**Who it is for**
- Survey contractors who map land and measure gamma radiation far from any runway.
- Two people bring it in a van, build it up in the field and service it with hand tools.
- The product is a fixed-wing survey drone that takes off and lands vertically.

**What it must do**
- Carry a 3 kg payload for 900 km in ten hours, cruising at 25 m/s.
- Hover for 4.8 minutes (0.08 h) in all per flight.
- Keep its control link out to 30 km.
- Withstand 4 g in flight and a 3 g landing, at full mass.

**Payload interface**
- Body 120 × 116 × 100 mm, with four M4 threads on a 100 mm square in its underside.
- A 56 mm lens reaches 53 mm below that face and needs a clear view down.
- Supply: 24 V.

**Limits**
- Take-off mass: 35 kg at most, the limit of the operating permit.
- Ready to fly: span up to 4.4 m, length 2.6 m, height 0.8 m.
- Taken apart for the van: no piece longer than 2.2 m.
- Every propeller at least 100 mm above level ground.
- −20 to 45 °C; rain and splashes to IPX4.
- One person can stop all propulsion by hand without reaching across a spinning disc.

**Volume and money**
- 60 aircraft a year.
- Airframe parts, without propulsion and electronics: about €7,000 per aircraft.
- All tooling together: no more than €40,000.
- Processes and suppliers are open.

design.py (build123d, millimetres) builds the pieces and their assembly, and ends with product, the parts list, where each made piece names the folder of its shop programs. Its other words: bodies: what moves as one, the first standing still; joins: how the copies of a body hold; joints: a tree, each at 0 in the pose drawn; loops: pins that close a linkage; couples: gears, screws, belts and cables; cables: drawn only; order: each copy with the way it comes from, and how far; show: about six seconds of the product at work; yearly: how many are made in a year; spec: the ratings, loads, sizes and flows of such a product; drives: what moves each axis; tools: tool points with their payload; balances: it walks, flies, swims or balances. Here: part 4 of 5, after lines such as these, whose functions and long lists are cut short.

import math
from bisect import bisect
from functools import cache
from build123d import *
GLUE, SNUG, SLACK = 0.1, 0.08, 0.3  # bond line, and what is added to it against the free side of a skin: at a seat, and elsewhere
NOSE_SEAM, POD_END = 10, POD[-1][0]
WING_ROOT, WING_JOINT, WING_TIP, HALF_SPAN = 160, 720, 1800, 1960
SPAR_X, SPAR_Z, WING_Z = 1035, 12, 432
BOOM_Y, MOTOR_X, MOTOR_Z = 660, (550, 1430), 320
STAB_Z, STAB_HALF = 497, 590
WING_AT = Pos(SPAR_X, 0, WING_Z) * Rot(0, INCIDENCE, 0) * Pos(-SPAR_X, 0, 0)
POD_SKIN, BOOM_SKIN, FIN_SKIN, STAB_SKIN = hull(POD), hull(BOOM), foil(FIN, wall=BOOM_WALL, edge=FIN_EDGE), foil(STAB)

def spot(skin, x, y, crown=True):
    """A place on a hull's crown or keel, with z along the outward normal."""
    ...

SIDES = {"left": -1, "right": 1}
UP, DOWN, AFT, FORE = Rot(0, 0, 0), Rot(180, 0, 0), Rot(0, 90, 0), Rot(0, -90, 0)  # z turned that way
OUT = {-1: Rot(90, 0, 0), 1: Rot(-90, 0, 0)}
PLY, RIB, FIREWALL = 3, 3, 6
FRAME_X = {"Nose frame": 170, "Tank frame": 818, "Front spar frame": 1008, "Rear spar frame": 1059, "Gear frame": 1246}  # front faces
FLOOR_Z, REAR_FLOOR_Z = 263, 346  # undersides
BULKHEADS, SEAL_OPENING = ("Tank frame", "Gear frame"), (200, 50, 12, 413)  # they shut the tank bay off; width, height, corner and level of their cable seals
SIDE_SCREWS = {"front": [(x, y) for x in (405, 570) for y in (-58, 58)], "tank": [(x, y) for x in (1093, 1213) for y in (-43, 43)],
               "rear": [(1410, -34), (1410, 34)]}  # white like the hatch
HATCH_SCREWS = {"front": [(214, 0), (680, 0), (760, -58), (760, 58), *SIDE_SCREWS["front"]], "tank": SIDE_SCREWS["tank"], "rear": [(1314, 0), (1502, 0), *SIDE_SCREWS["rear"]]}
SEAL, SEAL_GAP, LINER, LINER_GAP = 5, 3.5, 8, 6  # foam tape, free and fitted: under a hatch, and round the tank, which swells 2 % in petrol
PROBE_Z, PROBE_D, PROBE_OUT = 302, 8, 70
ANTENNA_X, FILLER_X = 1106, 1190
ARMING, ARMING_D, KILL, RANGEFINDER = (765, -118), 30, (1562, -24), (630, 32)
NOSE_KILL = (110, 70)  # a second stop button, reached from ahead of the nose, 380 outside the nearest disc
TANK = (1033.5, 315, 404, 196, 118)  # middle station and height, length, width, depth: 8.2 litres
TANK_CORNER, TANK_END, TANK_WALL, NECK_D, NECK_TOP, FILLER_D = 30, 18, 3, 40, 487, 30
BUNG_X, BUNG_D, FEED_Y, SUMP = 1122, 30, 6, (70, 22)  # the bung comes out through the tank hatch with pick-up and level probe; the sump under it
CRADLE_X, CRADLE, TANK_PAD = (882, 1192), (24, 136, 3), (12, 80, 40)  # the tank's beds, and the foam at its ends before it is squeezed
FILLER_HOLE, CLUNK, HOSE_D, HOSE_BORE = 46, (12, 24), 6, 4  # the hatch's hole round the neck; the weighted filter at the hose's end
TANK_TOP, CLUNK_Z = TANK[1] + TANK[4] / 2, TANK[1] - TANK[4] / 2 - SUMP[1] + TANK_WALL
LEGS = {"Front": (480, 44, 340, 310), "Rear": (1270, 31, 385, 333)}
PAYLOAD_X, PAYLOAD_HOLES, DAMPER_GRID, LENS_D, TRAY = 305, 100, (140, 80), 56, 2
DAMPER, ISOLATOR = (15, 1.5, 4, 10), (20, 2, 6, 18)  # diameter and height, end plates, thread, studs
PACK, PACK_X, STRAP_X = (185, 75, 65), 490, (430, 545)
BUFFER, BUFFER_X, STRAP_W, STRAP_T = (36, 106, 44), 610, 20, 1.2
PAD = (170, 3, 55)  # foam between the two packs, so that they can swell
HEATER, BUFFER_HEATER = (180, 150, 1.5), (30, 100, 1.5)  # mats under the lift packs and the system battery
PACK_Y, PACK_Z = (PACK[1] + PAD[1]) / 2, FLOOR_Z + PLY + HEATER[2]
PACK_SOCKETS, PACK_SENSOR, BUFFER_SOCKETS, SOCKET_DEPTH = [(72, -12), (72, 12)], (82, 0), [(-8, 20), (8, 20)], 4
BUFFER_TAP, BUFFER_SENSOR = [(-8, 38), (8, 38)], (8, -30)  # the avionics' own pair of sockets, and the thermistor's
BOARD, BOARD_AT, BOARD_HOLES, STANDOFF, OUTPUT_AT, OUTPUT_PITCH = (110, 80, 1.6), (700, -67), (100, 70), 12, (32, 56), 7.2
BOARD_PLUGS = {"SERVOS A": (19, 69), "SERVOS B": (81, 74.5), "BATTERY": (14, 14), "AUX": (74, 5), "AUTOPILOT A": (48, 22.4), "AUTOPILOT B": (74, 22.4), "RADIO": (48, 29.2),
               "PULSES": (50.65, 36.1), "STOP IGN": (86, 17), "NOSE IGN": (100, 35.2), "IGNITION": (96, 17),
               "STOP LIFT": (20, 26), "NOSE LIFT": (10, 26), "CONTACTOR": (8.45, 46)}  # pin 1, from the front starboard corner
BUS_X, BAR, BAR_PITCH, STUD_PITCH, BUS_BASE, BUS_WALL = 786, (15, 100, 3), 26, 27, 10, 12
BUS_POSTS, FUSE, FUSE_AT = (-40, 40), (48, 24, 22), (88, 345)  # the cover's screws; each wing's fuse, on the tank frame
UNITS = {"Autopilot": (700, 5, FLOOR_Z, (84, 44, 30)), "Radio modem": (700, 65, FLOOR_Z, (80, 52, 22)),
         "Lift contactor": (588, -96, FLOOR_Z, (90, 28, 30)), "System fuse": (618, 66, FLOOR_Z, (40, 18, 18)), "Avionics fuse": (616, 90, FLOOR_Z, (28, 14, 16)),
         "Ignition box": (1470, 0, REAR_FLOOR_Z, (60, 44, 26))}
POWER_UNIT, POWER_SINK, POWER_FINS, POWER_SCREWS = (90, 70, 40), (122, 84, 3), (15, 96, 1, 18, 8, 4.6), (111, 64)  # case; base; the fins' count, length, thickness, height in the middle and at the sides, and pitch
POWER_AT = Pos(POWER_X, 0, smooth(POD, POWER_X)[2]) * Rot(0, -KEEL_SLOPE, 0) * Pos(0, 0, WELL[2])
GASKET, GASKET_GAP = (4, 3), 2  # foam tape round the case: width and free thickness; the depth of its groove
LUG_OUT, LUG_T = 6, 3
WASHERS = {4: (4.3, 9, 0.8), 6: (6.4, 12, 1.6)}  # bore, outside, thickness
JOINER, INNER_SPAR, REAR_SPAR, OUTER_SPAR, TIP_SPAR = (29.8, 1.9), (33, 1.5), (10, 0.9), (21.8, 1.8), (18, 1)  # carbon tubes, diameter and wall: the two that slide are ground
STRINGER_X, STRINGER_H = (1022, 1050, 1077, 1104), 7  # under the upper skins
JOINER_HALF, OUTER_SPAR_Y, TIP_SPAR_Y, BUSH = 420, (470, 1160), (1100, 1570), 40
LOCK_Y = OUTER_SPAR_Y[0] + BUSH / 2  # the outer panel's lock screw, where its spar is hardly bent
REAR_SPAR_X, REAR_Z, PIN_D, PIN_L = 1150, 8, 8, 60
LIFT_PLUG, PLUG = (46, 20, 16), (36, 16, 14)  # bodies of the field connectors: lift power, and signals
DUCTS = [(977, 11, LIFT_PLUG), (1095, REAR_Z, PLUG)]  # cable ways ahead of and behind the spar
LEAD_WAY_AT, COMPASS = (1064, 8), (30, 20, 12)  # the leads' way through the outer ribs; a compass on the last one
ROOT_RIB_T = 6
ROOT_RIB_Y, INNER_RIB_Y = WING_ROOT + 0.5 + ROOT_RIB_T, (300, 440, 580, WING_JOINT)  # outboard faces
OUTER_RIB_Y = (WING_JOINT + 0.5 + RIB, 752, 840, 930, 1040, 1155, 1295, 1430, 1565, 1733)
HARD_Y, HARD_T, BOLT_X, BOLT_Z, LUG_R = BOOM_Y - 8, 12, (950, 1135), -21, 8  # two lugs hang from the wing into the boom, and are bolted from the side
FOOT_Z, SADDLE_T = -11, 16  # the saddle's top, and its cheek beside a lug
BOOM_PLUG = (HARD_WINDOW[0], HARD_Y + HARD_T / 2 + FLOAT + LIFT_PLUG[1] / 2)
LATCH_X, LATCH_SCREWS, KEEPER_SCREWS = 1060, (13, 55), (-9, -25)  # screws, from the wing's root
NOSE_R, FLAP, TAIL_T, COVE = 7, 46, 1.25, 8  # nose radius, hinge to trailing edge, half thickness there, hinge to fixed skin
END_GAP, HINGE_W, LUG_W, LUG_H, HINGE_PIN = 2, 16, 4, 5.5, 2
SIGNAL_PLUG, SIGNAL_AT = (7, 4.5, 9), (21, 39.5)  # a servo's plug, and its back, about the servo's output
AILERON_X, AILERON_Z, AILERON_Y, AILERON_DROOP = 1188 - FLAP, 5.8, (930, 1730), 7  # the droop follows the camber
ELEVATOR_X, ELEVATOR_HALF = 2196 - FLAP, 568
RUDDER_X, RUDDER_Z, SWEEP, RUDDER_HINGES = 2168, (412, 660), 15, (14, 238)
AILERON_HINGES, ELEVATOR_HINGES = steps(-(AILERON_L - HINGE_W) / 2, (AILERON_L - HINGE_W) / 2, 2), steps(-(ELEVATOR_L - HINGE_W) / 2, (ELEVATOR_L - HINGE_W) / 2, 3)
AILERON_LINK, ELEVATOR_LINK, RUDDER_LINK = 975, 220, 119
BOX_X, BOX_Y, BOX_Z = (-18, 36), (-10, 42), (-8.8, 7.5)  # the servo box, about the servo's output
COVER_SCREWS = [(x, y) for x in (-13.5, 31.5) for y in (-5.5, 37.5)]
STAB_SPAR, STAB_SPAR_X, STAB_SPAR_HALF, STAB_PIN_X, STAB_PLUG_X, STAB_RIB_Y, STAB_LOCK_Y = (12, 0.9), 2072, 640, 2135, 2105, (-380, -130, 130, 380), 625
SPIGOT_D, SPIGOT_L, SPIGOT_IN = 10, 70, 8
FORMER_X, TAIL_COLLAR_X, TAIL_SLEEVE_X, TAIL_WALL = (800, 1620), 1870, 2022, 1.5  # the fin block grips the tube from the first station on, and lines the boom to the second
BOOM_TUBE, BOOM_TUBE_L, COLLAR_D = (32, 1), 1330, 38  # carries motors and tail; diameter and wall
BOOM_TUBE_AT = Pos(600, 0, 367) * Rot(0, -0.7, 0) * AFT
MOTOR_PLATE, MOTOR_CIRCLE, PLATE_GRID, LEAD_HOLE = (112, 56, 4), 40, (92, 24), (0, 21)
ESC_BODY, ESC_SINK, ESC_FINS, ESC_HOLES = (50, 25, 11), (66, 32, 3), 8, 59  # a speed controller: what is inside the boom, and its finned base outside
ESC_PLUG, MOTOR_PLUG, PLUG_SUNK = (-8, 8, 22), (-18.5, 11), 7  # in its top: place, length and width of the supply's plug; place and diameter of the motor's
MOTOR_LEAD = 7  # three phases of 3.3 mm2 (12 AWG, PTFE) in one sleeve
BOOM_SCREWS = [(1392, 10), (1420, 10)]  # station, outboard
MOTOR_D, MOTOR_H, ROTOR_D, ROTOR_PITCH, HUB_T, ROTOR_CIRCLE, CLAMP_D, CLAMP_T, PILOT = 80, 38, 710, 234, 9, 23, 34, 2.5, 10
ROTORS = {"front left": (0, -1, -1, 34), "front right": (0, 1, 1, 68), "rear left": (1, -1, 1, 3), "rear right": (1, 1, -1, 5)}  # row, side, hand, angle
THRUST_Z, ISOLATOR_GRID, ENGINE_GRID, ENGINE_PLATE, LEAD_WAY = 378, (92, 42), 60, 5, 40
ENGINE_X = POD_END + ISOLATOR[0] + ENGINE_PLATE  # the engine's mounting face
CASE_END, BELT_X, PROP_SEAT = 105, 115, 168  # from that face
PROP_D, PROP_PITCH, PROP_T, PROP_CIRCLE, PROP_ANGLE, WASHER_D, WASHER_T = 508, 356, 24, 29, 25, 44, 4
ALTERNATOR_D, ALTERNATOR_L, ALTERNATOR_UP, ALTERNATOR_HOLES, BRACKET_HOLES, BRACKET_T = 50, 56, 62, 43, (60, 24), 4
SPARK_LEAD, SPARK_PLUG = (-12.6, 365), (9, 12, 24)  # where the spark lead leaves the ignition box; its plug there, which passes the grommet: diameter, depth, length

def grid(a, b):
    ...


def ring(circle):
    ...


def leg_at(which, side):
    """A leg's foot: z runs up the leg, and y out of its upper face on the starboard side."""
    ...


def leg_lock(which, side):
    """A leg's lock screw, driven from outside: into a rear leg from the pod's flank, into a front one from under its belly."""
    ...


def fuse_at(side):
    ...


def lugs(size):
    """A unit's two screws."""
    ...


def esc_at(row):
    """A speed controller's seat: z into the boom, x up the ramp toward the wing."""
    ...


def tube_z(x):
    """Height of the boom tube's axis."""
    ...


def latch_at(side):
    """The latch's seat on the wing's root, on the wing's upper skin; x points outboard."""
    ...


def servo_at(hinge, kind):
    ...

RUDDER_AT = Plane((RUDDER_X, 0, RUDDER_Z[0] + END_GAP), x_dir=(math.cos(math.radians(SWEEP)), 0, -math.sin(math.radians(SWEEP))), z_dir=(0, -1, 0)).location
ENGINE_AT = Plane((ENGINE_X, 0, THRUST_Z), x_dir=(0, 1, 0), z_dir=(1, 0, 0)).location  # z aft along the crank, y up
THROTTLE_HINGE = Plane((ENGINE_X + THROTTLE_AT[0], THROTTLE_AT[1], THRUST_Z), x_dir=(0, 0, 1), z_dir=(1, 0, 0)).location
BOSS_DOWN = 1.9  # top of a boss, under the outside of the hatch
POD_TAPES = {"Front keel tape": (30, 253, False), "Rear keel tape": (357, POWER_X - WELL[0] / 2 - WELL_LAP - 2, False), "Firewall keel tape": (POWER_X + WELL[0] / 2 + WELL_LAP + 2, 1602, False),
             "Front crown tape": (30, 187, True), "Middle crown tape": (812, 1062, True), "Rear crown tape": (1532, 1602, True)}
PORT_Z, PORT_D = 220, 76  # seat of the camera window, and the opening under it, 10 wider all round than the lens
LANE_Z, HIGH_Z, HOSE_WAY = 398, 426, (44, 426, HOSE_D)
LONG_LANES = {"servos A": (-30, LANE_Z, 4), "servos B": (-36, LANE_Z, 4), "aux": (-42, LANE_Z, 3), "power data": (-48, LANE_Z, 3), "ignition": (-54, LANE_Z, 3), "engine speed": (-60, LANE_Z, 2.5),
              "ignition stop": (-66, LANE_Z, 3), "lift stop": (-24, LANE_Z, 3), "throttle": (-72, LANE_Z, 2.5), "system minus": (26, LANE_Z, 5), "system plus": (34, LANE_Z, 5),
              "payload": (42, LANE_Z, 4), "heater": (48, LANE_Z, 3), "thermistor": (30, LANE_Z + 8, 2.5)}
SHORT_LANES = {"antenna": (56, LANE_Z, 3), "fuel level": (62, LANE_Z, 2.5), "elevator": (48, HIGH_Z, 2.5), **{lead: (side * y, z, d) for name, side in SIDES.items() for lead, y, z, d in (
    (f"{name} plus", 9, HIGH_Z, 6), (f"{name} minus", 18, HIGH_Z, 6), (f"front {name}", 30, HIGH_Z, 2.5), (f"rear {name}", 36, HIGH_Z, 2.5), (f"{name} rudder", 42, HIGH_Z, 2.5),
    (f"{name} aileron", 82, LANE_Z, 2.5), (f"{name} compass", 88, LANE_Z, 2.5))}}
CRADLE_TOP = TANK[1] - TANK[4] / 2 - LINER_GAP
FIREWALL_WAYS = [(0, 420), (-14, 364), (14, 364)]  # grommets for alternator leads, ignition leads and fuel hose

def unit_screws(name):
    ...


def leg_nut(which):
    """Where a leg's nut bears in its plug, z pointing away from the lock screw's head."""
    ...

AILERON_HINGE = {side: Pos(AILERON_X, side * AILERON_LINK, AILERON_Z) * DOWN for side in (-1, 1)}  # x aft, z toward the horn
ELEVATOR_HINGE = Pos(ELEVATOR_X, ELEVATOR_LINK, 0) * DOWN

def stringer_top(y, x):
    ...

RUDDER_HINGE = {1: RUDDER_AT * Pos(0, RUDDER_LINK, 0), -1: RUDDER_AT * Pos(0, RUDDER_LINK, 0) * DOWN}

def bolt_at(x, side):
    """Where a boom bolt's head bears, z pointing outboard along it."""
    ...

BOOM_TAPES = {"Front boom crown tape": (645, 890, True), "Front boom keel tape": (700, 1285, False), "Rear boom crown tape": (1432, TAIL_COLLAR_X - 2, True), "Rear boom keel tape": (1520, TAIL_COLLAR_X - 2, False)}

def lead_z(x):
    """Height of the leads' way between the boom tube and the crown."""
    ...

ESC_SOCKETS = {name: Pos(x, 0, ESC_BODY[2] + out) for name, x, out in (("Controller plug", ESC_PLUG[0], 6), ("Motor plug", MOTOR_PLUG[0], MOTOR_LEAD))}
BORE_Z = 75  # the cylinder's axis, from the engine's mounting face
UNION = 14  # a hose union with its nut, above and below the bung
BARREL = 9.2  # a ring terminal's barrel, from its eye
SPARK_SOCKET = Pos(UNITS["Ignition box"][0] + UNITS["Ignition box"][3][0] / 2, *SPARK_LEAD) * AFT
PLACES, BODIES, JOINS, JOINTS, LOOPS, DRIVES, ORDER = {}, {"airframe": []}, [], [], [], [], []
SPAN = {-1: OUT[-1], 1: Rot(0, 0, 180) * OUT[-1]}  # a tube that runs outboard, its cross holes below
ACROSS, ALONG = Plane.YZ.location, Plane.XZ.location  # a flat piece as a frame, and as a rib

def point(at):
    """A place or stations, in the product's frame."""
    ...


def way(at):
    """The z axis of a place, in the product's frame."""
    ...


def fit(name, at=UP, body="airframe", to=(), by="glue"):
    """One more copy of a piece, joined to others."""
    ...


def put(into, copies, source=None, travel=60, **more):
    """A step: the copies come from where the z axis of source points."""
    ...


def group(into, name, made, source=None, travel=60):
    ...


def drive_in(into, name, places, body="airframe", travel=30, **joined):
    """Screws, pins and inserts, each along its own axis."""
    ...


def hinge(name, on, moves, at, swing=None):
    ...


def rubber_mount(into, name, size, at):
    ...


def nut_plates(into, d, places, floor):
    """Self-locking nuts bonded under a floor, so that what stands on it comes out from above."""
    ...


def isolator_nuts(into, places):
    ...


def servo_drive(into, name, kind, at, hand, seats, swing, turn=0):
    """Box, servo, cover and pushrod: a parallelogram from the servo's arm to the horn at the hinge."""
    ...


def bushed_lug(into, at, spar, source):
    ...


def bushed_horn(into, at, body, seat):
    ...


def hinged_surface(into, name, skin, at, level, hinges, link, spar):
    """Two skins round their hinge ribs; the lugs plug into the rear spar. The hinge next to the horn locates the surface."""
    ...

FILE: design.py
def build_pod():
    made, top = [], FLOOR_Z + PLY
    frame = lambda name, **joined: fit(name, Pos(FRAME_X[name], 0, 0) * ACROSS, **joined)
    spar = WING_AT * Pos(SPAR_X, 0, SPAR_Z)
    carrier = put(made, fit("Spar carrier"))
    joiner = put(made, fit("Wing joiner", spar * Pos(0, -JOINER_HALF, 0) * SPAN[1], to=[carrier]), OUT[1], 540)
    frames = [put(made, frame("Front spar frame", to=[carrier]), FORE), put(made, frame("Rear spar frame", to=[carrier]), AFT)]
    for cradle, name, source in zip(frames, ("Front spar frame", "Rear spar frame"), (FORE, AFT)):
        put(made, fit("Tank liner", Pos(FRAME_X[name] + (PLY - LINER) / 2, 0, TANK[1]) * ACROSS, to=[cradle]), source, 20)
    tank, beds = put(made, fit("Tank", Pos(TANK[0], 0, TANK[1])), AFT, 260), []  # it stays in the pod; all that wears comes out with its bung
    sills = {"Tank sill": put(made, fit("Tank sill", to=frames[1:]), UP, 60)}
    for which, x in zip(("Front", "Rear"), CRADLE_X):
        bed = []
        beds.append(put(bed, fit(f"{which} cradle")))
        put(bed, fit("Cradle liner", Pos(x, 0, CRADLE_TOP), to=beds[-1:]), UP, 30)
        group(made, f"{which.lower()} tank bed", bed, DOWN, 40)

    fore = []  # the floor with all that it carries
    floor = put(fore, fit("Floor", Pos(0, 0, FLOOR_Z)))
    frames += [put(fore, frame("Nose frame", to=[floor]), FORE), put(fore, frame("Tank frame", to=[floor]), AFT)]
    yokes, bulkhead = {"Front": put(fore, fit("Front yoke", to=[floor]), DOWN)}, frames[-1]
    put(fore, [fit("Strap guide", Pos(x, 0, FLOOR_Z), to=[floor]) for x in STRAP_X], DOWN, 20)
    put(fore, fit("Pack heater", Pos(PACK_X, 0, top), to=[floor]), UP, 20)
    put(fore, fit("System battery heater", Pos(BUFFER_X, 0, top), to=[floor]), UP, 20)
    put(fore, fit("Front cable seal", Pos(FRAME_X["Tank frame"], 0, SEAL_OPENING[3]) * ACROSS, to=[bulkhead], by="snap"), FORE, 20)
    put(fore, fit("Tank pad", Pos(FRAME_X["Tank frame"] + PLY + TANK_PAD[0] / 2, 0, TANK[1]), to=[bulkhead]), AFT, 20)
    for side in (-1, 1):  # the nut plates are capped with sealant on the tank's side
        drive_in(fore, "Nut plate M3", [fuse_at(side) * Pos(*lug, -PLY) * DOWN for lug in lugs(FUSE)], travel=15, to=[bulkhead])
        put(fore, fit("Lift fuse", fuse_at(side)), FORE, 30)
        drive_in(fore, "Unit screw", [fuse_at(side) * Pos(*lug, LUG_T) for lug in lugs(FUSE)])
    nut_plates(fore, 4, [(PAYLOAD_X + x, y, FLOOR_Z) for x, y in grid(*DAMPER_GRID)], floor)
    for x, y in grid(*DAMPER_GRID):
        rubber_mount(fore, "Damper", DAMPER, Pos(PAYLOAD_X + x, y, top))
    posts = [Pos(BOARD_AT[0] + x, BOARD_AT[1] + y, 0) for x, y in grid(*BOARD_HOLES)]
    drive_in(fore, "Standoff", [at * Pos(0, 0, top) for at in posts])
    drive_in(fore, "Cap screw M3x8, thread lock", [at * Pos(0, 0, FLOOR_Z) * DOWN for at in posts])
    put(fore, fit("Avionics board", Pos(*BOARD_AT, top + STANDOFF)), UP)
    drive_in(fore, "Cap screw M3x8, thread lock", [at * Pos(0, 0, top + STANDOFF + BOARD[2]) for at in posts])
    put(fore, fit("Bus base", Pos(BUS_X, 0, top), to=[floor]), UP)
    bars = [Pos(BUS_X + k * BAR_PITCH / 2, 0, top + BUS_BASE) for k in (-1, 1)]
    studs = [at * Pos(0, k * STUD_PITCH, BAR[2]) for at in bars for k in (-1, 0, 1)]
    put(fore, [fit("Lock nut M5", at * Pos(0, 0, -BAR[2]) * DOWN) for at in studs], UP, 20)
    drive_in(fore, "Bus bar", bars)
    drive_in(fore, "Tapping screw", [at * Pos(0, k * (BAR[1] - 12) / 2, BAR[2]) for at in bars for k in (-1, 1)])
    drive_in(fore, "Ring terminal", studs)
    drive_in(fore, "Terminal screw", [at * Pos(0, 0, 1) for at in studs])
    put(fore, fit("Bus cover", Pos(BUS_X, 0, top)), UP, 25)
    drive_in(fore, "Tapping screw", [Pos(BUS_X, y, top + BUS_BASE + BUS_WALL + 1.5) for y in BUS_POSTS])

    aft = []  # rear floor and firewall
    deck = put(aft, fit("Rear floor", Pos(0, 0, REAR_FLOOR_Z)))
    frames += [put(aft, frame("Gear frame", to=[deck]), FORE), put(aft, fit("Firewall", Pos(POD_END - FIREWALL, 0, 0) * ACROSS, to=[deck]), AFT)]
    yokes["Rear"] = put(aft, fit("Rear yoke", to=[deck, frames[-2]]), DOWN, 120)
    put(aft, fit("Rear cable seal", Pos(FRAME_X["Gear frame"], 0, SEAL_OPENING[3]) * ACROSS, to=frames[-2:-1], by="snap"), FORE, 20)
    put(aft, fit("Tank pad", Pos(FRAME_X["Gear frame"] - TANK_PAD[0] / 2, 0, TANK[1]), to=frames[-2:-1]), FORE, 20)
    for y, z in FIREWALL_WAYS:
        put(aft, fit("Grommet", Pos(POD_END - FIREWALL, y, z) * AFT, to=frames[-1:], by="snap"), AFT, 20)
    for y, z in grid(*ISOLATOR_GRID):
        rubber_mount(aft, "Isolator", ISOLATOR, Pos(POD_END, y, THRUST_Z + z) * AFT)
    isolator_nuts(aft, [Pos(POD_END - FIREWALL, y, THRUST_Z + z) * FORE for y, z in grid(*ISOLATOR_GRID)])
    for name, (x, y, z, _) in UNITS.items():
        into, seat = (fore, floor) if z == FLOOR_Z else (aft, deck)
        nut_plates(into, 3, [(*at, z) for at in unit_screws(name)], seat)
        put(into, fit(name, Pos(x, y, z + PLY)), UP)
        drive_in(into, "Unit screw", [Pos(*at, z + PLY + LUG_T) for at in unit_screws(name)])
    drive_in(aft, "Spark lead plug", [SPARK_SOCKET], travel=20, to=["Ignition box-1"], by="press")  # its rubber boot grips in the socket

    inside = [carrier, floor, deck, *frames, *beds, *yokes.values(), sills["Tank sill"]]
    put(ORDER, left := fit("Pod shell left", to=inside))  # it lies in its forming tool, on which the frames' stations are marked
    tapes = [put(ORDER, fit(name, to=[left]), OUT[1], 30) for name in POD_TAPES]
    group(ORDER, "centre section", made, OUT[1], 600)
    group(ORDER, "forward bay", fore, OUT[1], 320)
    group(ORDER, "engine bay", aft, OUT[1], 320)
    ledges = {name: put(ORDER, fit(name, to=[left]), OUT[1], 200) for name in ("Front sill", "Middle sill", "Rear sill")}
    sills.update(ledges)
    cone, port = put(ORDER, fit("Nose cone", to=[left]), OUT[1]), put(ORDER, fit("Window frame", to=[left]), OUT[1], 160)
    well, screws = [], [POWER_AT * Pos(*at, 0) * DOWN for at in grid(*POWER_SCREWS)]
    tray = put(well, fit("Power unit well", to=[left]))
    drive_in(well, "Insert", screws, to=[tray], by="press")  # melted in
    group(ORDER, "well", well, OUT[1], 160)
    closing = []  # the panel fittings are bedded in sealant and have their own back nuts
    right = put(closing, fit("Pod shell right", to=[left, cone, port, tray, *inside, *tapes, *ledges.values()]))
    drive_in(closing, "Rangefinder", [spot(POD_SKIN, *RANGEFINDER, crown=False)], travel=40, to=[right])
    group(ORDER, "closing shell", closing, OUT[1], 440)
    put(ORDER, fit("Power unit gasket", POWER_AT * Pos(0, 0, (GASKET_GAP - GASKET[1]) / 2), to=[tray]), POWER_AT * DOWN, 30)
    put(ORDER, fit("Power unit", POWER_AT), POWER_AT * DOWN, 70)
    drive_in(ORDER, "Button screw M4x8, thread lock", [at * Pos(0, 0, POWER_SINK[2]) for at in screws])
    put(ORDER, fit("Camera window", Pos(PAYLOAD_X, 0, PORT_Z), to=[port]), UP, 300)
    put(ORDER, fit("Airspeed probe", Pos(30, 0, PROBE_Z) * FORE, to=[cone]), FORE)
    put(ORDER, fit("Fuel clunk", Pos(BUNG_X, FEED_Y, CLUNK_Z), to=[tank], by="rests"), UP, 260)  # it hangs on the bung's hose
    put(ORDER, fit("Tank fitting", Pos(BUNG_X, 0, TANK_TOP), to=[tank], by="press"), UP, 230)  # its plug is drawn wide by a screw
    drive_in(ORDER, "Kill switch", [spot(POD_SKIN, *KILL)], to=[left])
    drive_in(ORDER, "Kill switch", [spot(POD_SKIN, *NOSE_KILL)], to=[right])
    socket = drive_in(ORDER, "Arming socket", [spot(POD_SKIN, *ARMING)], travel=40, to=[left])
    drive_in(ORDER, "Arming plug", [spot(POD_SKIN, *ARMING)], to=socket, by="press")  # held by its sprung contacts
    for which, screws in HATCH_SCREWS.items():
        seats = [sills[name] for name in (("Front sill", "Middle sill") if which == "front" else (f"{which.capitalize()} sill",))]
        for x, y in screws:
            drive_in(ORDER, "Insert", [spot(POD_SKIN, x, y) * Pos(0, 0, -BOSS_DOWN)], to=seats[:1] if x < 500 else seats[-1:], by="press")  # melted in
        put(ORDER, fit(f"{which.capitalize()} hatch seal", to=seats), UP, 100)
    for which in LEGS:
        for side in (-1, 1):
            at, plugged, core = leg_at(which, side), [], []
            strut = put(plugged, fit(f"{which} leg", at))
            put(core, fit(f"{which} leg plug", at, to=[strut]))
            drive_in(core, "Leg nut", [at * leg_nut(which)], travel=10)
            group(plugged, f"{strut.lower()} plug", core, at, 90)
            group(ORDER, f"plugged {strut.lower()}", plugged, at * DOWN, 140)
            drive_in(ORDER, "Leg screw, thread lock", [leg_lock(which, side)], travel=60)
            put(ORDER, fit("Foot", at, to=[strut]), at * DOWN, 30)
    return {-1: left, 1: right}, joiner


def build_engine():
    made, turn = [], ENGINE_AT * Rot(0, 0, -PROP_ANGLE)
    carrier = put(made, fit("Engine plate", ENGINE_AT * Pos(0, 0, -ENGINE_PLATE)))
    put(made, fit("Grommet", ENGINE_AT * Pos(0, LEAD_WAY, -(ENGINE_PLATE + FIREWALL) / 2), to=[carrier], by="snap"), AFT, 20)
    engine = [fit("Crankcase", ENGINE_AT), fit("Crankshaft", turn, "pusher"), *(fit(name, ENGINE_AT) for name in ("Engine cylinder", "Carburettor", "Muffler"))]
    put(made, [*engine, fit("Throttle lever", THROTTLE_HINGE, "throttle")], AFT)
    drive_in(made, "Engine screw, thread lock", [ENGINE_AT * Pos(x, y, -ENGINE_PLATE) * DOWN for x, y in grid(ENGINE_GRID, ENGINE_GRID)])
    starter, face = [], ENGINE_AT * Pos(0, ALTERNATOR_UP, CASE_END)
    put(starter, fit("Alternator bracket", ENGINE_AT * Pos(0, 0, CASE_END)))
    machine = put(starter, [fit("Alternator body", face), fit("Alternator rotor", face, "alternator")], FORE, 30)
    drive_in(starter, "Cap screw M3x8, thread lock", [face * Pos(k * ALTERNATOR_HOLES / 2, 0, BRACKET_T) for k in (-1, 1)])
    group(made, "starter-alternator", starter, UP)
    drive_in(made, "Button screw M4x10, thread lock", [ENGINE_AT * Pos(k * BRACKET_HOLES[0] / 2, BRACKET_HOLES[1], CASE_END + BRACKET_T) for k in (-1, 1)])
    belt = put(made, fit("Alternator belt", ENGINE_AT * Pos(0, 0, BELT_X)), in_place="wound")  # an endless belt, slipped on with the bracket slack
    linkage = []  # the pushrod comes up onto the lever, and the servo follows it from below
    servo_drive(linkage, "throttle", "throttle", THROTTLE_HINGE, 1, [], 37.5)
    *servo, pushrod_group, pushrod_in, servo_pin, servo_clip, lever_pin, lever_clip = linkage
    made += [pushrod_group, {**pushrod_in, "from": way(DOWN), "travel": 150}, lever_pin, lever_clip]
    group(made, "throttle servo", servo, DOWN, 110)
    drive_in(made, "Box screw", [servo_at(THROTTLE_HINGE, "throttle") * Pos(x, y, BOX_Z[0] - ENGINE_PLATE) * DOWN for x, y in COVER_SCREWS])
    made += [servo_pin, servo_clip]
    group(ORDER, "engine", made, AFT)
    isolator_nuts(ORDER, [ENGINE_AT * Pos(x, y, 0) for x, y in grid(*ISOLATOR_GRID)])
    hinge("pusher", "airframe", "pusher", ENGINE_AT * Pos(0, 0, 90))
    hinge("alternator", "airframe", "alternator", face)
    DRIVES.append({"joint": "pusher", "by": engine[:2], "rated": 4.5, "peak": 5, "speed": 45000})
    return {"follows": "alternator", "drive": "pusher", "between": [machine[1], engine[1]], "belt": belt}


def build_wing(name, side, pod_shell, joiner):
    at = lambda x, y, z=SPAR_Z: WING_AT * Pos(x, side * y, z)
    rib = lambda y, t=RIB: WING_AT * Pos(0, side * y + t * (side < 0), 0) * ALONG
    spanwise = lambda x, y=0, z=0: at(x - side * RIB / 2, y, z) * Rot(0, 0, 90 - 90 * side) * ACROSS
    duct = lambda k, y: at(DUCTS[k][0], y + 0.5, DUCTS[k][1]) * OUT[-side]
    lift, sink = WING_AT, WING_AT * DOWN
    fairing = put(ORDER, fit(f"Root fairing {name}", WING_AT, to=[pod_shell, joiner]), OUT[side], 380)
    put(ORDER, fit("Incidence pin", at(REAR_SPAR_X, WING_ROOT - 22, REAR_Z) * OUT[side], to=[fairing]), OUT[side])
    put(ORDER, [fit(piece, duct(k, WING_ROOT), to=[fairing]) for k, piece in enumerate(("Lift socket", "Field socket"))], OUT[side])

    made, bones = [], []  # inner panel, bonded in the lower skin's forming tool, which sets the ribs' stations
    spar = put(bones, fit("Inner spar", at(SPAR_X, WING_ROOT + 0.5) * SPAN[side]))
    for y in (OUTER_SPAR_Y[0], WING_JOINT - BUSH):
        put(bones, fit("Spar bush", at(SPAR_X, y) * SPAN[side], to=[spar]), OUT[side], 270)
    ribs = [put(bones, fit("Inner rib", rib(y), to=[spar]), OUT[side], 570) for y in INNER_RIB_Y[:-1]]
    stringers = put(bones, [fit("Inner stringer", spanwise(x, ROOT_RIB_Y + GLUE, stringer_top(400, x)), to=ribs) for x in STRINGER_X], lift, 20)
    hard = put(bones, fit("Boom hard point", rib(HARD_Y + HARD_T / 2, HARD_T), to=[spar, *stringers]), OUT[side], 80)  # it stops on the stringers' ends
    ribs.insert(0, put(bones, fit("Root rib", rib(ROOT_RIB_Y, ROOT_RIB_T), to=[spar, *stringers]), OUT[-side]))  # and this on their other ends
    seated, mouth = [], at(*BOOM_PLUG, FOOT_Z) * Rot(0, 0, 90 - 90 * side)
    put(seated, fit("Socket seat", mouth, to=[hard]))
    put(seated, fit("Floating socket", at(*BOOM_PLUG, FOOT_Z)), OUT[-side], 35)
    group(bones, f"{name} boom socket", seated, OUT[side], 20)
    ribs.append(put(bones, fit("Inner rib", rib(INNER_RIB_Y[-1]), to=[spar]), OUT[side]))
    put(bones, fit("Rear spar", at(REAR_SPAR_X, WING_ROOT + 0.5, REAR_Z) * SPAN[side], to=[hard, *ribs]), OUT[side], 570)
    put(bones, [fit(piece, duct(k, WING_ROOT), to=ribs[:1]) for k, piece in enumerate(("Lift plug", "Field plug"))], OUT[-side])
    put(bones, fit("Field socket", duct(1, WING_JOINT), to=ribs[-1:]), OUT[side])
    lower = put(made, fit(f"Inner lower skin {name}", WING_AT, to=ribs))
    tape = put(made, fit("Inner nose tape", WING_AT * Pos(0, 0 if side > 0 else -WING_ROOT - WING_JOINT, 0), to=[lower]), lift, 20)
    group(made, f"{name} inner frame", bones, lift)
    upper = fit(f"Inner upper skin {name}", WING_AT, to=[lower, tape, *ribs, *stringers])
    lid = []
    put(lid, upper)
    put(lid, fit("Latch block", WING_AT * Pos(0, 0 if side > 0 else -2 * WING_ROOT - sum(LATCH_SCREWS), 0), to=[upper]), sink)
    group(made, f"{name} inner top", lid, lift)
    group(ORDER, f"{name} inner wing", made, OUT[side], 280)
    latch = WING_AT * latch_at(side)
    put(ORDER, [fit("Root latch", latch), fit("Latch keeper", latch)], latch)
    drive_in(ORDER, "Tapping screw", [latch * Pos(x, 0, 1.5) for x in (*LATCH_SCREWS, *KEEPER_SCREWS)])

    made, bones, stations = [], [], list(enumerate(OUTER_RIB_Y, 1))  # outer panel
    spar = put(bones, fit("Outer spar", at(SPAR_X, OUTER_SPAR_Y[0]) * SPAN[side]))
    put(bones, fit("Spar plug", at(SPAR_X, OUTER_SPAR_Y[0]) * SPAN[side], to=[spar]), OUT[-side])
    ribs = [put(bones, fit(f"Outer rib {k}", rib(y), to=[spar]), OUT[side], 450) for k, y in stations if y < OUTER_SPAR_Y[1]]
    thin = put(bones, fit("Tip spar", at(SPAR_X, TIP_SPAR_Y[0]) * SPAN[side], to=[spar]), OUT[side], 80)
    ribs += [put(bones, fit(f"Outer rib {k}", rib(y), to=[thin]), OUT[side], 300) for k, y in stations if OUTER_SPAR_Y[1] < y < TIP_SPAR_Y[1]]
    put(bones, fit("Incidence pin", at(REAR_SPAR_X, OUTER_RIB_Y[1] + 1 - PIN_L, REAR_Z) * OUT[side], to=ribs[:2]), OUT[-side])
    put(bones, fit("Field plug", duct(1, WING_JOINT), to=ribs[:1]), OUT[-side])
    lower = put(made, fit(f"Outer lower skin {name}", WING_AT, to=ribs))
    tape = put(made, fit(f"Outer nose tape {name}", WING_AT, to=[lower]), lift, 20)
    group(made, f"{name} outer frame", bones, lift)
    ribs.append(put(made, fit(f"Outer rib {len(stations)}", rib(OUTER_RIB_Y[-1]), to=[lower]), lift))
    put(made, fit("Compass", at(LEAD_WAY_AT[0], OUTER_RIB_Y[-1] - RIB - GLUE - COMPASS[1] / 2, LEAD_WAY_AT[1] - 2), to=ribs[-1:]), lift)
    stringers = put(made, [fit(f"{which} stringer", spanwise(x), to=ribs[1:-1]) for which, x in zip(("Front", "Middle", "Third", "Rear"), STRINGER_X)], lift, 20)
    rear = put(made, fit("Aileron spar", spanwise(AILERON_X - COVE - RIB / 2), to=[lower, *ribs[3:]]), lift)
    tip = put(made, fit(f"Wing tip {name}", WING_AT, to=[lower]), lift)
    put(made, fit(f"Outer upper skin {name}", WING_AT, to=[lower, tape, tip, rear, *ribs, *stringers]), lift)
    level = at(AILERON_X, sum(AILERON_Y) / 2, AILERON_Z)
    hinged_surface(made, f"{name} aileron", "Aileron skin", level * Rot(0, AILERON_DROOP, 0), level, AILERON_HINGES, side * (AILERON_LINK - sum(AILERON_Y) / 2), rear)
    servo_drive(made, f"{name} aileron", "aileron", WING_AT * AILERON_HINGE[side], -side, [rear, lower], 20, -AILERON_DROOP)
    group(ORDER, f"{name} outer wing", made, OUT[side], 270)
    drive_in(ORDER, "Wing screw, thread lock", [at(SPAR_X, LOCK_Y, SPAR_Z - INNER_SPAR[0] / 2) * DOWN])


def build_boom(name, side):
    made, at, inboard = [], Pos(0, side * BOOM_Y, 0), OUT[-side]
    outer = put(made, fit(f"Boom outer shell {name}", at))
    tapes = [put(made, fit(tape, at, to=[outer]), inboard, 30) for tape in BOOM_TAPES]
    bones, tail_end, nose_end = [], BOOM_TUBE_AT, BOOM_TUBE_AT * DOWN  # all is threaded on the tube, and bonded in the outer shell
    former = lambda which, x: fit(f"{which} former", at * Pos(x, 0, 0) * ACROSS, to=[spine, outer])
    spine = put(bones, fit("Boom tube", at * BOOM_TUBE_AT))
    saddle = put(bones, fit(f"Boom saddle {name}", at, to=[spine, outer]), nose_end, 580)
    inside = [put(bones, former("Front", FORMER_X[0]), nose_end, 220)]
    frames = [put(bones, fit(f"{which} motor frame", at, to=[spine, outer]), end, travel) for which, end, travel in (("Front", nose_end, 100), ("Rear", tail_end, 660))]
    inside.append(put(bones, former("Middle", FORMER_X[1]), tail_end, 330))
    fill = put(bones, fit(f"Fin block {name}", at, to=[spine, outer]), tail_end, 80)
    for sleeve, x in zip(("Saddle sleeve", "Slotted sleeve"), BOLT_X):
        put(bones, fit(sleeve, bolt_at(x, side) * DOWN, to=[saddle]), bolt_at(x, side), 30)
    put(bones, fit("Lift plug", WING_AT * Pos(BOOM_PLUG[0], side * BOOM_PLUG[1], FOOT_Z), to=[saddle]), WING_AT, 30)
    group(made, f"{name} boom frame", bones, inboard, 100)
    inside += [put(made, fit(f"{which} fin rib", at * Pos(0, 0, z), to=[outer]), inboard) for which, z in (("Lower", RUDDER_Z[0] - RIB), ("Upper", RUDDER_Z[1]))]
    rear = put(made, fit("Rudder spar", at * RUDDER_AT * Pos(-COVE - RIB, 0, 0) * ACROSS, to=[outer]), inboard)
    put(made, fit(f"Boom inner shell {name}", at, to=[outer, saddle, fill, rear, *frames, *inside, *tapes]), inboard)
    drive_in(made, "Tapping screw", [at * spot(BOOM_SKIN, x, side * y) for x, y in BOOM_SCREWS])
    put(made, fit("Tail spigot", at * Pos(STAB_SPAR_X, side * SPIGOT_IN, STAB_Z) * SPAN[-side], to=[fill]), inboard)
    put(made, fit("Tail pin", at * Pos(STAB_PIN_X, side * 2, STAB_Z) * inboard, to=[fill]), inboard)
    if side > 0:
        put(made, fit("Tail socket", at * Pos(STAB_PLUG_X, -13.5, STAB_Z) * OUT[1], to=[fill]), inboard)

    blade, body = [], f"{name} rudder"
    rudder = put(blade, fit("Rudder", at * RUDDER_AT, body))
    for y, end in zip(RUDDER_HINGES, (-1, 1)):
        bushed_lug(blade, at * RUDDER_AT * Pos(0, y, 0), rear, RUDDER_AT * FORE)
        drive_in(blade, "Hinge pin", [at * RUDDER_AT * Pos(0, y - end * HINGE_W / 2, 0) * OUT[end]], body, to=[rudder])
    bushed_horn(blade, at * RUDDER_HINGE[side], body, rudder)
    made += [{"group": body, "steps": blade}, {"put": ["@" + body], "path": [point(tuple(Plane(RUDDER_AT).x_dir * 6)), point((120, 0, 0))]}]
    servo_drive(made, body, "rudder", at * RUDDER_HINGE[side], side, [rear], 25)

    for rotor, (row, rotor_side, _, angle) in ROTORS.items():
        if rotor_side == side:
            unit, base, body = [], at * Pos(MOTOR_X[row], 0, MOTOR_Z), f"{rotor} rotor"
            deck, down = base * Pos(0, 0, MOTOR_PLATE[2]), base * DOWN
            drive_in(made, "Insert", [deck * Pos(x, y, 0) * DOWN for x, y in grid(*PLATE_GRID)], to=frames[row:row + 1], by="press")  # melted in
            put(unit, fit("Motor plate", base))
            motor = [fit("Lift motor stator", down), fit("Lift motor bell", base * Rot(0, 0, angle) * DOWN, body)]
            put(unit, [fit("Lift motor base", down), *(fit("Lift motor bearing", down * Pos(0, 0, z)) for z in (1, 21)), *motor], DOWN)
            drive_in(unit, "Button screw M4x8, thread lock", [deck * hole for hole in ring(MOTOR_CIRCLE)])
            group(made, f"{rotor} lift unit", unit, DOWN)
            drive_in(made, "Button screw M4x10, thread lock", [base * Pos(x, y, 0) * DOWN for x, y in grid(*PLATE_GRID)])
            plugged = []
            controller = put(plugged, fit("Speed controller", at * esc_at(row)))
            for plug, place in ESC_SOCKETS.items():
                drive_in(plugged, plug, [at * esc_at(row) * place], travel=15, to=[controller], by="press")  # held by its sprung contacts
            group(made, f"{rotor} controller", plugged, esc_at(row) * DOWN, 25)
            drive_in(made, "Tapping screw", [at * esc_at(row) * Pos(k * ESC_HOLES / 2, 0, -ESC_SINK[2]) * DOWN for k in (-1, 1)])
            hinge(body, "airframe", body, base * Pos(0, 0, -14))
            DRIVES.append({"joint": body, "by": motor, "rated": 2.8, "peak": 5.5, "speed": 31800})
    return made

def build_stabilizer():
    made, bones, at = [], [], Pos(0, 0, STAB_Z)
    spar = put(bones, fit("Stabilizer spar", at * Pos(STAB_SPAR_X, -STAB_SPAR_HALF, 0) * SPAN[1]))
    ribs = [put(bones, fit("Stabilizer rib", at * Pos(0, y, 0) * ALONG, to=[spar]), OUT[1], 1050) for y in STAB_RIB_Y]
    ends = [put(bones, fit(f"Stabilizer end {name}", at, to=[spar]), OUT[side], 90) for name, side in SIDES.items()]
    put(bones, fit("Tail plug", at * Pos(STAB_PLUG_X, BOOM_Y - 13.5, 0) * OUT[1], to=ends[1:]), OUT[1], 30)
    lower = put(made, fit("Stabilizer lower skin", at, to=[*ribs, *ends]))
    tape = put(made, fit("Stabilizer nose tape", at, to=[lower]), UP, 20)
    group(made, "stabilizer frame", bones, UP)
    rear = put(made, fit("Elevator spar", at * Pos(ELEVATOR_X - COVE - RIB, 0, 0) * ACROSS, to=[lower, *ribs]), UP)
    put(made, fit("Stabilizer upper skin", at, to=[lower, tape, rear, *ribs, *ends]), UP)
    level = at * Pos(ELEVATOR_X, 0, 0)
    hinged_surface(made, "elevator", "Elevator skin", level, level, ELEVATOR_HINGES, ELEVATOR_LINK, rear)
    servo_drive(made, "elevator", "elevator", at * ELEVATOR_HINGE, -1, [rear], 25)
    return made


def build_tail():
    made = []
    group(made, "stabilizer", build_stabilizer())
    for name, side in SIDES.items():
        group(made, f"{name} boom", build_boom(name, side), OUT[side], 80)
    drive_in(made, "Stabilizer screw, thread lock", [Pos(STAB_SPAR_X, side * STAB_LOCK_Y, STAB_Z - 7.5) * DOWN for side in (-1, 1)])
    group(ORDER, "booms and tail", made, WING_AT * DOWN, 140)
    drive_in(ORDER, "Boom bolt, thread lock", [bolt_at(x, side) for side in (-1, 1) for x in BOLT_X], travel=90)


def get_ready():
    """Payload, batteries, hatches, and the blades last."""
    made, top = [], FLOOR_Z + PLY
    tray = Pos(PAYLOAD_X, 0, top + DAMPER[0])
    put(made, fit("Payload tray", tray))
    put(made, fit("Payload", tray * Pos(0, 0, TRAY)), UP, 70)
    drive_in(made, "Button screw M4x8, thread lock", [tray * Pos(x, y, 0) * DOWN for x, y in grid(PAYLOAD_HOLES, PAYLOAD_HOLES)])
    group(ORDER, "payload", made, UP, 260)
    drive_in(ORDER, "Lock nut M4", [tray * Pos(x, y, TRAY) for x, y in grid(*DAMPER_GRID)], travel=200)
    packs, padded = [fit("Lift battery", Pos(PACK_X, k * PACK_Y, PACK_Z)) for k in (-1, 1)], []
    put(padded, packs[0])
    put(padded, fit("Battery pad", Pos(PACK_X, 0, PACK_Z + (PACK[2] - PAD[2]) / 2), to=packs[:1]), OUT[1], 20)
    ORDER.append({"group": "padded pack", "steps": padded})
    for pack, k in (("@padded pack", -1), (packs[1], 1)):
        put(ORDER, pack, path=[point((0, 0, 70)), point((0, -k * PACK_Y, 0)), point((0, 0, 170))])
    for x in STRAP_X:
        put(ORDER, fit("Battery strap", Pos(x - STRAP_W / 2, 0, (FLOOR_Z + PACK_Z + PACK[2]) / 2) * ACROSS, to=[*packs, "Floor-1"], by="tie"), in_place="tied")
    buffer = put(ORDER, fit("System battery", Pos(BUFFER_X, 0, PACK_Z)), UP, 240)
    band = put(ORDER, fit("System battery strap", Pos(BUFFER_X, STRAP_W / 2, (FLOOR_Z + PACK_Z + BUFFER[2]) / 2) * ALONG, to=[buffer], by="tie"), in_place="tied")
    JOINS.append([band, "Floor-1", "glue"])
    for which, screws in HATCH_SCREWS.items():
        if which == "tank":
            fitted = []
            lid = put(fitted, fit("Tank hatch"))
            drive_in(fitted, "Filler grommet", [spot(POD_SKIN, FILLER_X, 0)], to=[lid], by="snap")
            drive_in(fitted, "Satellite antenna", [spot(POD_SKIN, ANTENNA_X, 0)], to=[lid])
            group(ORDER, "tank hatch", fitted, UP, 100)
        else:
            put(ORDER, fit(f"{which.capitalize()} hatch"), UP, 100)
        for place in screws:
            drive_in(ORDER, "Sealing washer", [at := spot(POD_SKIN, *place)])
            drive_in(ORDER, "Hatch side screw" if place in SIDE_SCREWS[which] else "Hatch screw", [at * Pos(0, 0, WASHERS[4][2])])
    put(ORDER, fit("Filler cap", Pos(FILLER_X, 0, NECK_TOP), to=["Tank-1"], by="press"), UP, 30)  # its plug is drawn wide by turning the cap
    for rotor, (row, side, hand, angle) in ROTORS.items():
        hub, body = Pos(MOTOR_X[row], side * BOOM_Y, MOTOR_Z - MOTOR_H - HUB_T) * Rot(0, 0, angle), f"{rotor} rotor"
        put(ORDER, fit("Lift rotor ccw" if hand > 0 else "Lift rotor cw", hub, body), DOWN, 40)
        put(ORDER, fit("Rotor clamp", hub * DOWN, body), DOWN, 20)
        drive_in(ORDER, "Rotor screw, thread lock", [hub * DOWN * hole * Pos(0, 0, CLAMP_T) for hole in ring(ROTOR_CIRCLE)], body)
    hub = ENGINE_AT * Rot(0, 0, -PROP_ANGLE) * Pos(0, 0, PROP_SEAT + PROP_T)
    put(ORDER, fit("Pusher propeller", hub * DOWN, "pusher"), AFT, 40)
    put(ORDER, fit("Propeller washer", hub, "pusher"), AFT, 20)
    drive_in(ORDER, "Propeller bolt, thread lock", [hub * hole * Pos(0, 0, WASHER_T) for hole in ring(PROP_CIRCLE)], "pusher", 45)


POD_SHELLS, WING_JOINER = build_pod()
BELT_DRIVE = build_engine()
for wing_name, wing_side in SIDES.items():
    build_wing(wing_name, wing_side, POD_SHELLS[wing_side], WING_JOINER)
build_tail()
get_ready()


# ---------------------------------------------------------------- cables and hoses
RED, BLACK, GREY, HOSE = "red rubber", "black rubber", "grey rubber", "yellow rubber"
OUTPUTS = ["left aileron", "left rudder", "elevator", "right aileron", "right rudder", "throttle", *ROTORS]  # the board's row of plugs


def cable(d, finish, *corners):
    """A run through its corners, each rounded to three and a half diameters or as far as its legs allow."""
    p = [c.position if isinstance(c, Location) else Vector(*c) for c in corners]
    legs = [(b - a).normalized() for a, b in zip(p, p[1:])]
    need = [0, *(3.5 * d * math.tan(math.radians(u.get_angle(v)) / 2) + 1 for u, v in zip(legs, legs[1:])), 0]
    share = [min(1, ((b - a).length - 0.5) / max(m + n, 1)) for a, b, m, n in zip(p, p[1:], need, need[1:])]
    back = [0, *(n * min(s, t) for n, s, t in zip(need[1:], share, share[1:])), 0]
    marks = [(q, u) for k, u in enumerate(legs) for q in (p[k] + u * back[k], p[k + 1] - u * back[k + 1])]
    return {"d": d, "finish": finish, "through": [["airframe", point(tuple(q)), point(tuple(u))] for q, u in marks]}


def rising(at, z):
    return at, (at[0], at[1], z)


def on_board(u, v):
    """A plug of the avionics board, from its front starboard corner."""
    return BOARD_AT[0] - BOARD[0] / 2 + u, BOARD_AT[1] + BOARD[1] / 2 - v, FLOOR_Z + PLY + STANDOFF + BOARD[2]


def output(name):
    k = OUTPUTS.index(name)
    return rising(on_board(OUTPUT_AT[0] + k * OUTPUT_PITCH, OUTPUT_AT[1] + 2.5), 385 - 6 * k)


def socket(name, column, row, aside=0):
    at, size = (POWER_AT, POWER_UNIT) if name == "Power unit" else (Pos(*UNITS[name][:3]) * Pos(0, 0, PLY), UNITS[name][3])
    return tuple((at * Pos(column * size[0] / 4 + aside, row * (size[1] / 2 - 7), size[2] - SOCKET_DEPTH)).position)


def terminal(pole, k):
    return BUS_X - pole * BAR_PITCH / 2, k * STUD_PITCH + BARREL, FLOOR_Z + PLY + BUS_BASE + BAR[2] + 14


def bridge(d, a, b, z, finish=GREY):
    return cable(d, finish, *rising(a, z), *rising(b, z)[::-1])


def plug_of(name, aside=1.25):
    u, v = BOARD_PLUGS[name]
    return on_board(u + aside, v)


def lane(name):
    """A lead's straight way through the cable seals, over the tank."""
    y, z, _ = {**LONG_LANES, **SHORT_LANES}[name]
    return (785, y, z), (1275 if name in LONG_LANES else 850, y, z)


def lead(name, finish, start, end):
    return cable({**LONG_LANES, **SHORT_LANES}[name][2], finish, *start, *lane(name), *end)


def down_to(name, at, z):
    """From a lane into a socket of the engine bay."""
    return (at[0] - 45, LONG_LANES[name][0], z), *rising(at, z)[::-1]


def servo_lead(hinge_at, kind, hand, *corners):
    return [servo_at(hinge_at, kind) * Pos(x, hand * y, z) for x, y, z in (*corners, (*SIGNAL_AT, 0))]


def slack(x, y, side, z0, z1):
    """A loop beside a servo's box: with it the servo lifts out far enough to be unplugged."""
    return [(x + side * u, y + side * v, z0 + (z1 - z0) * k / 3) for k, (u, v) in enumerate(((0, 1), (-1, 1), (-1, 0), (0, 0)))]


def pod_cables():
    on_pack = lambda k, x, y: (PACK_X + x, k * PACK_Y + y, PACK_Z + PACK[2] - SOCKET_DEPTH)
    packs = [on_pack(k, *at) for k in (-1, 1) for at in PACK_SOCKETS]
    *buffer, tap_plus, tap_minus, sensor = ((BUFFER_X + x, y, PACK_Z + BUFFER[2] - SOCKET_DEPTH) for x, y in (*BUFFER_SOCKETS, *BUFFER_TAP, BUFFER_SENSOR))
    arming, nose = spot(POD_SKIN, *ARMING), spot(POD_SKIN, *NOSE_KILL)
    plug = lambda x, deep: arming * Pos(x, 0, -deep)
    stop, dome, ranger = spot(POD_SKIN, *KILL), spot(POD_SKIN, ANTENNA_X, 0), spot(POD_SKIN, *RANGEFINDER, crown=False)
    pilot = lambda column, row, aside, z: rising(socket("Autopilot", column, row, aside), z)
    unit = lambda name, column, row, aside, z: down_to(name, socket("Power unit", column, row, aside), z)
    flank = lambda y, z: [(345, y, z), (600, y, z)]  # clear of the packs' way out
    return [
        bridge(8, packs[1], packs[2], 358, RED), cable(8, RED, *rising(packs[0], 362), (565, -104, 362), *rising(socket("Lift contactor", -1, 0), 312)[::-1]),
        cable(8, RED, *rising(socket("Lift contactor", 1, 0), 372), (690, -66, 392), plug(-7, 72), plug(-7, 30)),
        cable(8, RED, plug(7, 30), plug(7, 72), (748, -12, 412), (752, BARREL, 350), *rising(terminal(1, 0), 325)[::-1]),
        cable(8, BLACK, *rising(packs[3], 388), (590, -76, 388), (690, -56, 392), (740, -4, 404), (788, 0, 352), *rising(terminal(-1, 0), 325)[::-1]),
        bridge(3, plug_of("CONTACTOR"), socket("Lift contactor", 0, -1), 345, RED), bridge(3, socket("Lift contactor", 0, 1), socket("Autopilot", -1, -1, -4), 352),
        *(bridge(2.5, on_pack(k, *PACK_SENSOR), socket("Autopilot", -1, k, 0), 346) for k in (-1, 1)),
        bridge(5, buffer[0], socket("System fuse", -1, 0), 334, RED), bridge(3, tap_plus, socket("Avionics fuse", -1, 0), 322, RED),
        bridge(3, socket("Avionics fuse", 1, 0), plug_of("BATTERY", 2.5), 326, RED), bridge(3, tap_minus, plug_of("BATTERY", 0), 322, BLACK),
        lead("system plus", RED, [*rising(socket("System fuse", 1, 0), 345), (700, 40, 372)], unit("system plus", -1, 1, 3, 412)),
        lead("system minus", BLACK, [*rising(buffer[1], 345), (700, 26, 372)], unit("system minus", -1, 1, -3, 404)),
        lead("thermistor", GREY, [*rising(sensor, 356), (700, 24, 388)], unit("thermistor", 1, 1, -4, 426)),
        cable(HEATER[2], RED, *((x, -30, PACK_Z - HEATER[2] / 2) for x in (PACK_X + HEATER[0] / 2, BUFFER_X - BUFFER_HEATER[0] / 2))),
        *(cable(3, RED, *rising(plug_of(name), z), (620, -112, z), *flank(-112, z)[::-1], (235, -85, z), (195, -30, z), nose * Pos(k * 2.5, 0, -45), nose * Pos(k * 2.5, 0, -20))
          for name, z, k in (("NOSE IGN", 326, -1), ("NOSE LIFT", 320, 1))),
        lead("servos A", RED, [*rising(plug_of("SERVOS A", 2.5), 345), (735, -32, 380)], unit("servos A", -1, -1, -3, 404)),
        lead("servos B", RED, [*rising(plug_of("SERVOS B", -2.5), 345), (750, -38, 380)], unit("servos B", -1, -1, 3, 410)),
        lead("aux", RED, rising(plug_of("AUX"), LANE_Z), unit("aux", 0, -1, -3, 415)),
        lead("power data", GREY, [*pilot(1, -1, 4, 370), (750, -48, 390)], unit("power data", 0, -1, 3, 420)),
        lead("payload", BLACK, [(PAYLOAD_X + 20, 58, 350), (PAYLOAD_X + 20, 104, 350), (600, 104, 350), (720, 46, 385)], unit("payload", 0, 1, -3, 416)),
        lead("heater", RED, [(560, HEATER[1] / 2, PACK_Z), (572, 96, 280), (640, 100, 330), (730, 52, 385)], unit("heater", 0, 1, 3, 421)),
        lead("ignition", RED, rising(plug_of("IGNITION"), LANE_Z), down_to("ignition", socket("Ignition box", -1, -1), LANE_Z)),
        lead("engine speed", GREY, [*pilot(1, -1, 0, 362), (750, -58, 386)], down_to("engine speed", socket("Ignition box", 0, -1), 404)),
        bridge(2.5, socket("Ignition box", -1, 1), socket("Power unit", 1, 1, 3), 404, RED),
        lead("ignition stop", RED, [*rising(plug_of("STOP IGN"), 350), (755, -66, 384)], [(1450, -58, LANE_Z), stop * Pos(2.5, 0, -40), stop * Pos(2.5, 0, -20)]),
        lead("lift stop", RED, [*rising(plug_of("STOP LIFT"), 342), (740, -24, 372)], [(1310, -16, LANE_Z), (1500, -16, LANE_Z), stop * Pos(-2.5, 0, -40), stop * Pos(-2.5, 0, -20)]),
        lead("throttle", GREY, output("throttle"), [(1450, -66, 392), (1565, -34, 372), (1588, -16.6, 361.4), (1620, -16.6, 361.4), (1620, -30, 338), (1620, -38, 314),
                                                   *servo_lead(THROTTLE_HINGE, "throttle", 1, (11, 60, 0), (21, 52, 0))]),
        cable(5, BLACK, SPARK_SOCKET * Pos(0, 0, SPARK_PLUG[2] - SPARK_PLUG[1]), (1618, *SPARK_LEAD), (1640, -20, 361), (1664, -20, 358), (1664, -20, 249), (ENGINE_X + BORE_Z - 8, -2, 249)),
        cable(7, BLACK, *rising(socket("Power unit", 1, -1), 420), (1500, -1.6, 420), (1650, -1.6, 418.5), (ENGINE_X + CASE_END - ALTERNATOR_L, -1.6, 426)),
        cable(3, GREY, *rising(socket("Ignition box", 1, 1), 420), (1580, 3.6, 420), (1650, 3.6, 418.5), (ENGINE_X + 45, 10, 406)),
        cable(HOSE_D, HOSE, (BUNG_X, FEED_Y, TANK_TOP - 10 - UNION), (BUNG_X, FEED_Y, CLUNK_Z + CLUNK[1])),
        cable(HOSE_D, HOSE, *rising((BUNG_X, FEED_Y, TANK_TOP + 4 + UNION), HOSE_WAY[1]), (1165, *HOSE_WAY[:2]), (1290, *HOSE_WAY[:2]), (1470, 46, 404), (1575, 14, 364), (1625, 14, 364), (ENGINE_X + 6, 12.4, 365.6)),
        lead("fuel level", GREY, [*pilot(1, 1, 4, 345), (760, 62, 385)], [(1075, 62, LANE_Z), (1100, 30, 420), *rising((BUNG_X, -FEED_Y - 1, TANK_TOP + 12), 420)[::-1]]),
        lead("antenna", GREY, [*pilot(1, 1, 0, 340), (760, 56, 385)], [(1075, 56, LANE_Z), (1140, 40, 412), dome * Pos(0, 0, -40), dome * Pos(0, 0, -10)]),
        cable(3, GREY, *pilot(-1, 1, -4, 322), (650, 100, 322), *flank(110, 330)[::-1], (235, 85, 330), (170, 35, 322), (70, 0, PROBE_Z), (30, 0, PROBE_Z)),
        cable(3, GREY, *pilot(0, 1, -4, 336), (655, 96, 338), *flank(104, 340)[::-1], (PAYLOAD_X, 100, 340), (PAYLOAD_X, 58, 340)),
        cable(3, GREY, ranger * Pos(0, 0, -28), ranger * Pos(0, 0, -36), (RANGEFINDER[0] + 15, RANGEFINDER[1], 256), (RANGEFINDER[0] + 15, RANGEFINDER[1], 316), *pilot(-1, 1, 4, 316)[::-1]),
        bridge(3, plug_of("AUTOPILOT A"), socket("Autopilot", -1, -1, 4), 310), bridge(3, plug_of("AUTOPILOT B"), socket("Autopilot", 1, -1, -4), 310),
        bridge(4, plug_of("PULSES", 16), socket("Autopilot", 0, -1), 318), bridge(3, plug_of("RADIO"), socket("Radio modem", 1, -1, 4), 326),
        bridge(3, socket("Autopilot", 0, 1), socket("Radio modem", 0, -1), 310),
    ]


def wing_cables(name, side):
    wing = lambda x, y, z: WING_AT * Pos(x, side * y, z)
    boom = lambda x, y, z: (x, side * (BOOM_Y + y), z)
    (front, front_z, _), (rear, rear_z, _), (px, py) = *DUCTS, BOOM_PLUG
    to_root = lambda dx, y, dz=0: [wing(front + dx, y, front_z + dz), wing(front + dx, WING_ROOT - LIFT_PLUG[2], front_z + dz)]
    to_boom = lambda dx: [wing(front + dx, WING_ROOT + 0.5 + LIFT_PLUG[2], front_z), wing(front + dx, 590, front_z), wing(px + dx / 2, 632, 21), wing(px + dx / 2, py - 3, 21), wing(px + dx / 2, py, FOOT_Z + 0.5 + LIFT_PLUG[2])]
    drop = lambda dx, dy, deep: [wing(px + dx, py + dy, FOOT_Z - LIFT_PLUG[2]), wing(px + dx, py + dy, FOOT_Z - LIFT_PLUG[2] - deep)]
    fuse = lambda k, out: fuse_at(side) * Pos(k * FUSE[0] / 4, 0, FUSE[2] - SOCKET_DEPTH + out)
    made = [cable(6, RED, *rising(terminal(1, side), 318), fuse(1, 52), fuse(1, 0)),
            lead(f"{name} plus", RED, [fuse(-1, 0), fuse(-1, 34), (762, side * 9, 375), (762, side * 9, HIGH_Z)], to_root(13, 50)),
            cable(6, BLACK, *rising(terminal(-1, side), 325), *rising((772, side * 18, 378), HIGH_Z), lane(f"{name} minus")[1], *to_root(-13, 62)),
            cable(6, RED, *to_boom(13)), cable(6, BLACK, *to_boom(-13)), cable(4, GREY, *to_boom(0))]
    signals = [f"front {name}", f"rear {name}", f"{name} rudder", "elevator"][:3 + (side > 0)]
    made += [lead(signal, GREY, [*output(signal), (745, SHORT_LANES[signal][0], 410)], to_root(dx, 76 - dx, dz)) for signal, (dx, dz) in zip(signals, grid(4, 4))]

    # Past a saddle's collar the power pair lies outboard and the signals inboard. They run on past their controller and turn back in the nacelle,
    # and the motor's lead makes a loop there: either unit comes out of the boom far enough to be unplugged
    by_collar = lambda bolt, x, k, rise: boom(x, k * (17.5 - 0.45 * rise), tube_z(bolt) + 12.5 + rise)
    past = lambda bolt, k, rise: [by_collar(bolt, bolt + dx, k, rise) for dx in (-24, 24)]
    for row, (toward, bolt) in enumerate(zip((-1, 1), BOLT_X)):
        esc = lambda x, y, z: Pos(0, side * BOOM_Y, 0) * esc_at(row) * Pos(x, side * y * (1 - 2 * row), z)
        near, level = lambda away, y, z: boom(MOTOR_X[row] - toward * away, y, z), ESC_BODY[2] + 3.2
        for d, finish, k, rise, y, flank, high, turn, end in ((5, RED, 1, 6.5, 0.5, -23, 367, 24, -8.5), (5, BLACK, 1, 0.5, 6, 23, 367, 24, 8.5), (2.5, GREY, -1, 6, -5, -23, 361.5, 34, -13)):
            over = [boom(FORMER_X[0] + dx, y, lead_z(FORMER_X[0])) for dx in (50, -25)] if row == 0 else [boom(1205, y, tube_z(1205) + 23)] * (finish == RED)
            up = 3 + d * 2
            beside = near(160, math.copysign(math.sqrt((BOOM_TUBE[0] / 2 + 3.5) ** 2 - up ** 2), flank), tube_z(MOTOR_X[row] - toward * 160) + up)
            back = [near(110, flank, high + 3), near(turn, flank, high), near(turn, end, 340.5), esc(-30, end, level)]
            plug = esc(ESC_PLUG[0] - ESC_PLUG[1] / 2, end, level) if d > 3 else esc(ESC_PLUG[0] - 1, -ESC_PLUG[2] / 2, level)
            out = toward * (6 + rise)
            (start, below), (before, beyond) = drop(out, 5 * k, 9), past(bolt, k, rise)[::toward]
            sweep = [by_collar(BOLT_X[0], px + out, k, rise), *[before] * row] if d > 3 else [below, before]  # the power pair leaves the plug in one wide bend
            made.append(cable(d, finish, start, *sweep, beyond, *over, beside, *back, *[esc(-16, end, level)] * (d < 3), plug))
        notch, motor, level = side * (LEAD_HOLE[1] + 0.5), MOTOR_PLUG[0] - MOTOR_PLUG[1] / 2, ESC_BODY[2] + MOTOR_LEAD / 2 + 0.2
        made.append(cable(MOTOR_LEAD, BLACK, esc(motor, 0, level), esc(motor - 6, 0, level), near(24, 0, 342), near(-8, -notch, 344), near(-46, -notch, 344), near(-46, notch, 344), near(0, notch, 344), near(0, notch, MOTOR_Z)))

    def tail(rise, dy, x):
        over = [boom(s, dy, lead_z(at)) for at in (FORMER_X[1], TAIL_COLLAR_X + 30) for s in (at - 36, at + 40)]
        return [*drop(3 + rise, -7, 10), *past(BOLT_X[1], -1, rise), *(boom(s, -21.5, 383 + rise) for s in (1350, 1450)), boom(1530, -10, 399), *over, boom(2000, dy, 392), boom(x, dy, 392), boom(x, dy, 440)]
    made.append(cable(2.5, GREY, *tail(3, 1.5, STAB_PLUG_X - 3), boom(2092, 3, 470), boom(2092, 3, 520),
                      *servo_lead(Pos(0, side * BOOM_Y, 0) * RUDDER_HINGE[side], "rudder", side, *slack(-23, 15, 20, -6.5, -3), (-23, 55, -2), (21, 55, 0))))
    if side > 0:
        made.append(cable(2.5, GREY, *tail(0, -1.5, STAB_PLUG_X + 3), boom(STAB_PLUG_X, 3, 470), boom(STAB_PLUG_X, 3, 488), boom(STAB_PLUG_X, -0.5, STAB_Z)))
        made.append(cable(2.5, GREY, (STAB_PLUG_X, BOOM_Y - 27.5, STAB_Z), (STAB_PLUG_X, 360, STAB_Z),
                          *servo_lead(Pos(0, 0, STAB_Z) * ELEVATOR_HINGE, "elevator", -1, *slack(2, 105, -20, -5.5, -2), (2, 60, -1), (21, 60, 0))))

    to_duct = lambda signal, dx: [(1074, SHORT_LANES[signal][0], LANE_Z), wing(rear + dx, 94, rear_z), wing(rear + dx, WING_ROOT - PLUG[2], rear_z)]
    outward = lambda dx: [wing(rear + 2 * dx, WING_JOINT + 0.5 + PLUG[2], rear_z), wing(rear + 2 * dx, 765, rear_z), *(wing(LEAD_WAY_AT[0] + dx, y, LEAD_WAY_AT[1]) for y in (820, 945))]
    return [*made, lead(f"{name} aileron", GREY, [*output(f"{name} aileron"), (760, side * 82, 384)], to_duct(f"{name} aileron", 4)),
            lead(f"{name} compass", GREY, [*rising(socket("Autopilot", 0, side, 5), 356), (760, side * 88, 378)], to_duct(f"{name} compass", -4)),
            cable(4, GREY, wing(rear, WING_ROOT + 0.5 + PLUG[2], rear_z), wing(rear, WING_JOINT - PLUG[2], rear_z)),
            cable(2.5, GREY, *outward(2), *servo_lead(WING_AT * AILERON_HINGE[side], "aileron", -side, *slack(-22, 10, 20, -7, -4), (-22, 53, -3), (21, 53, 0))),
            cable(2.5, GREY, *outward(-2), wing(LEAD_WAY_AT[0] - 2, OUTER_RIB_Y[-1] - RIB - GLUE - COMPASS[1], LEAD_WAY_AT[1]))]
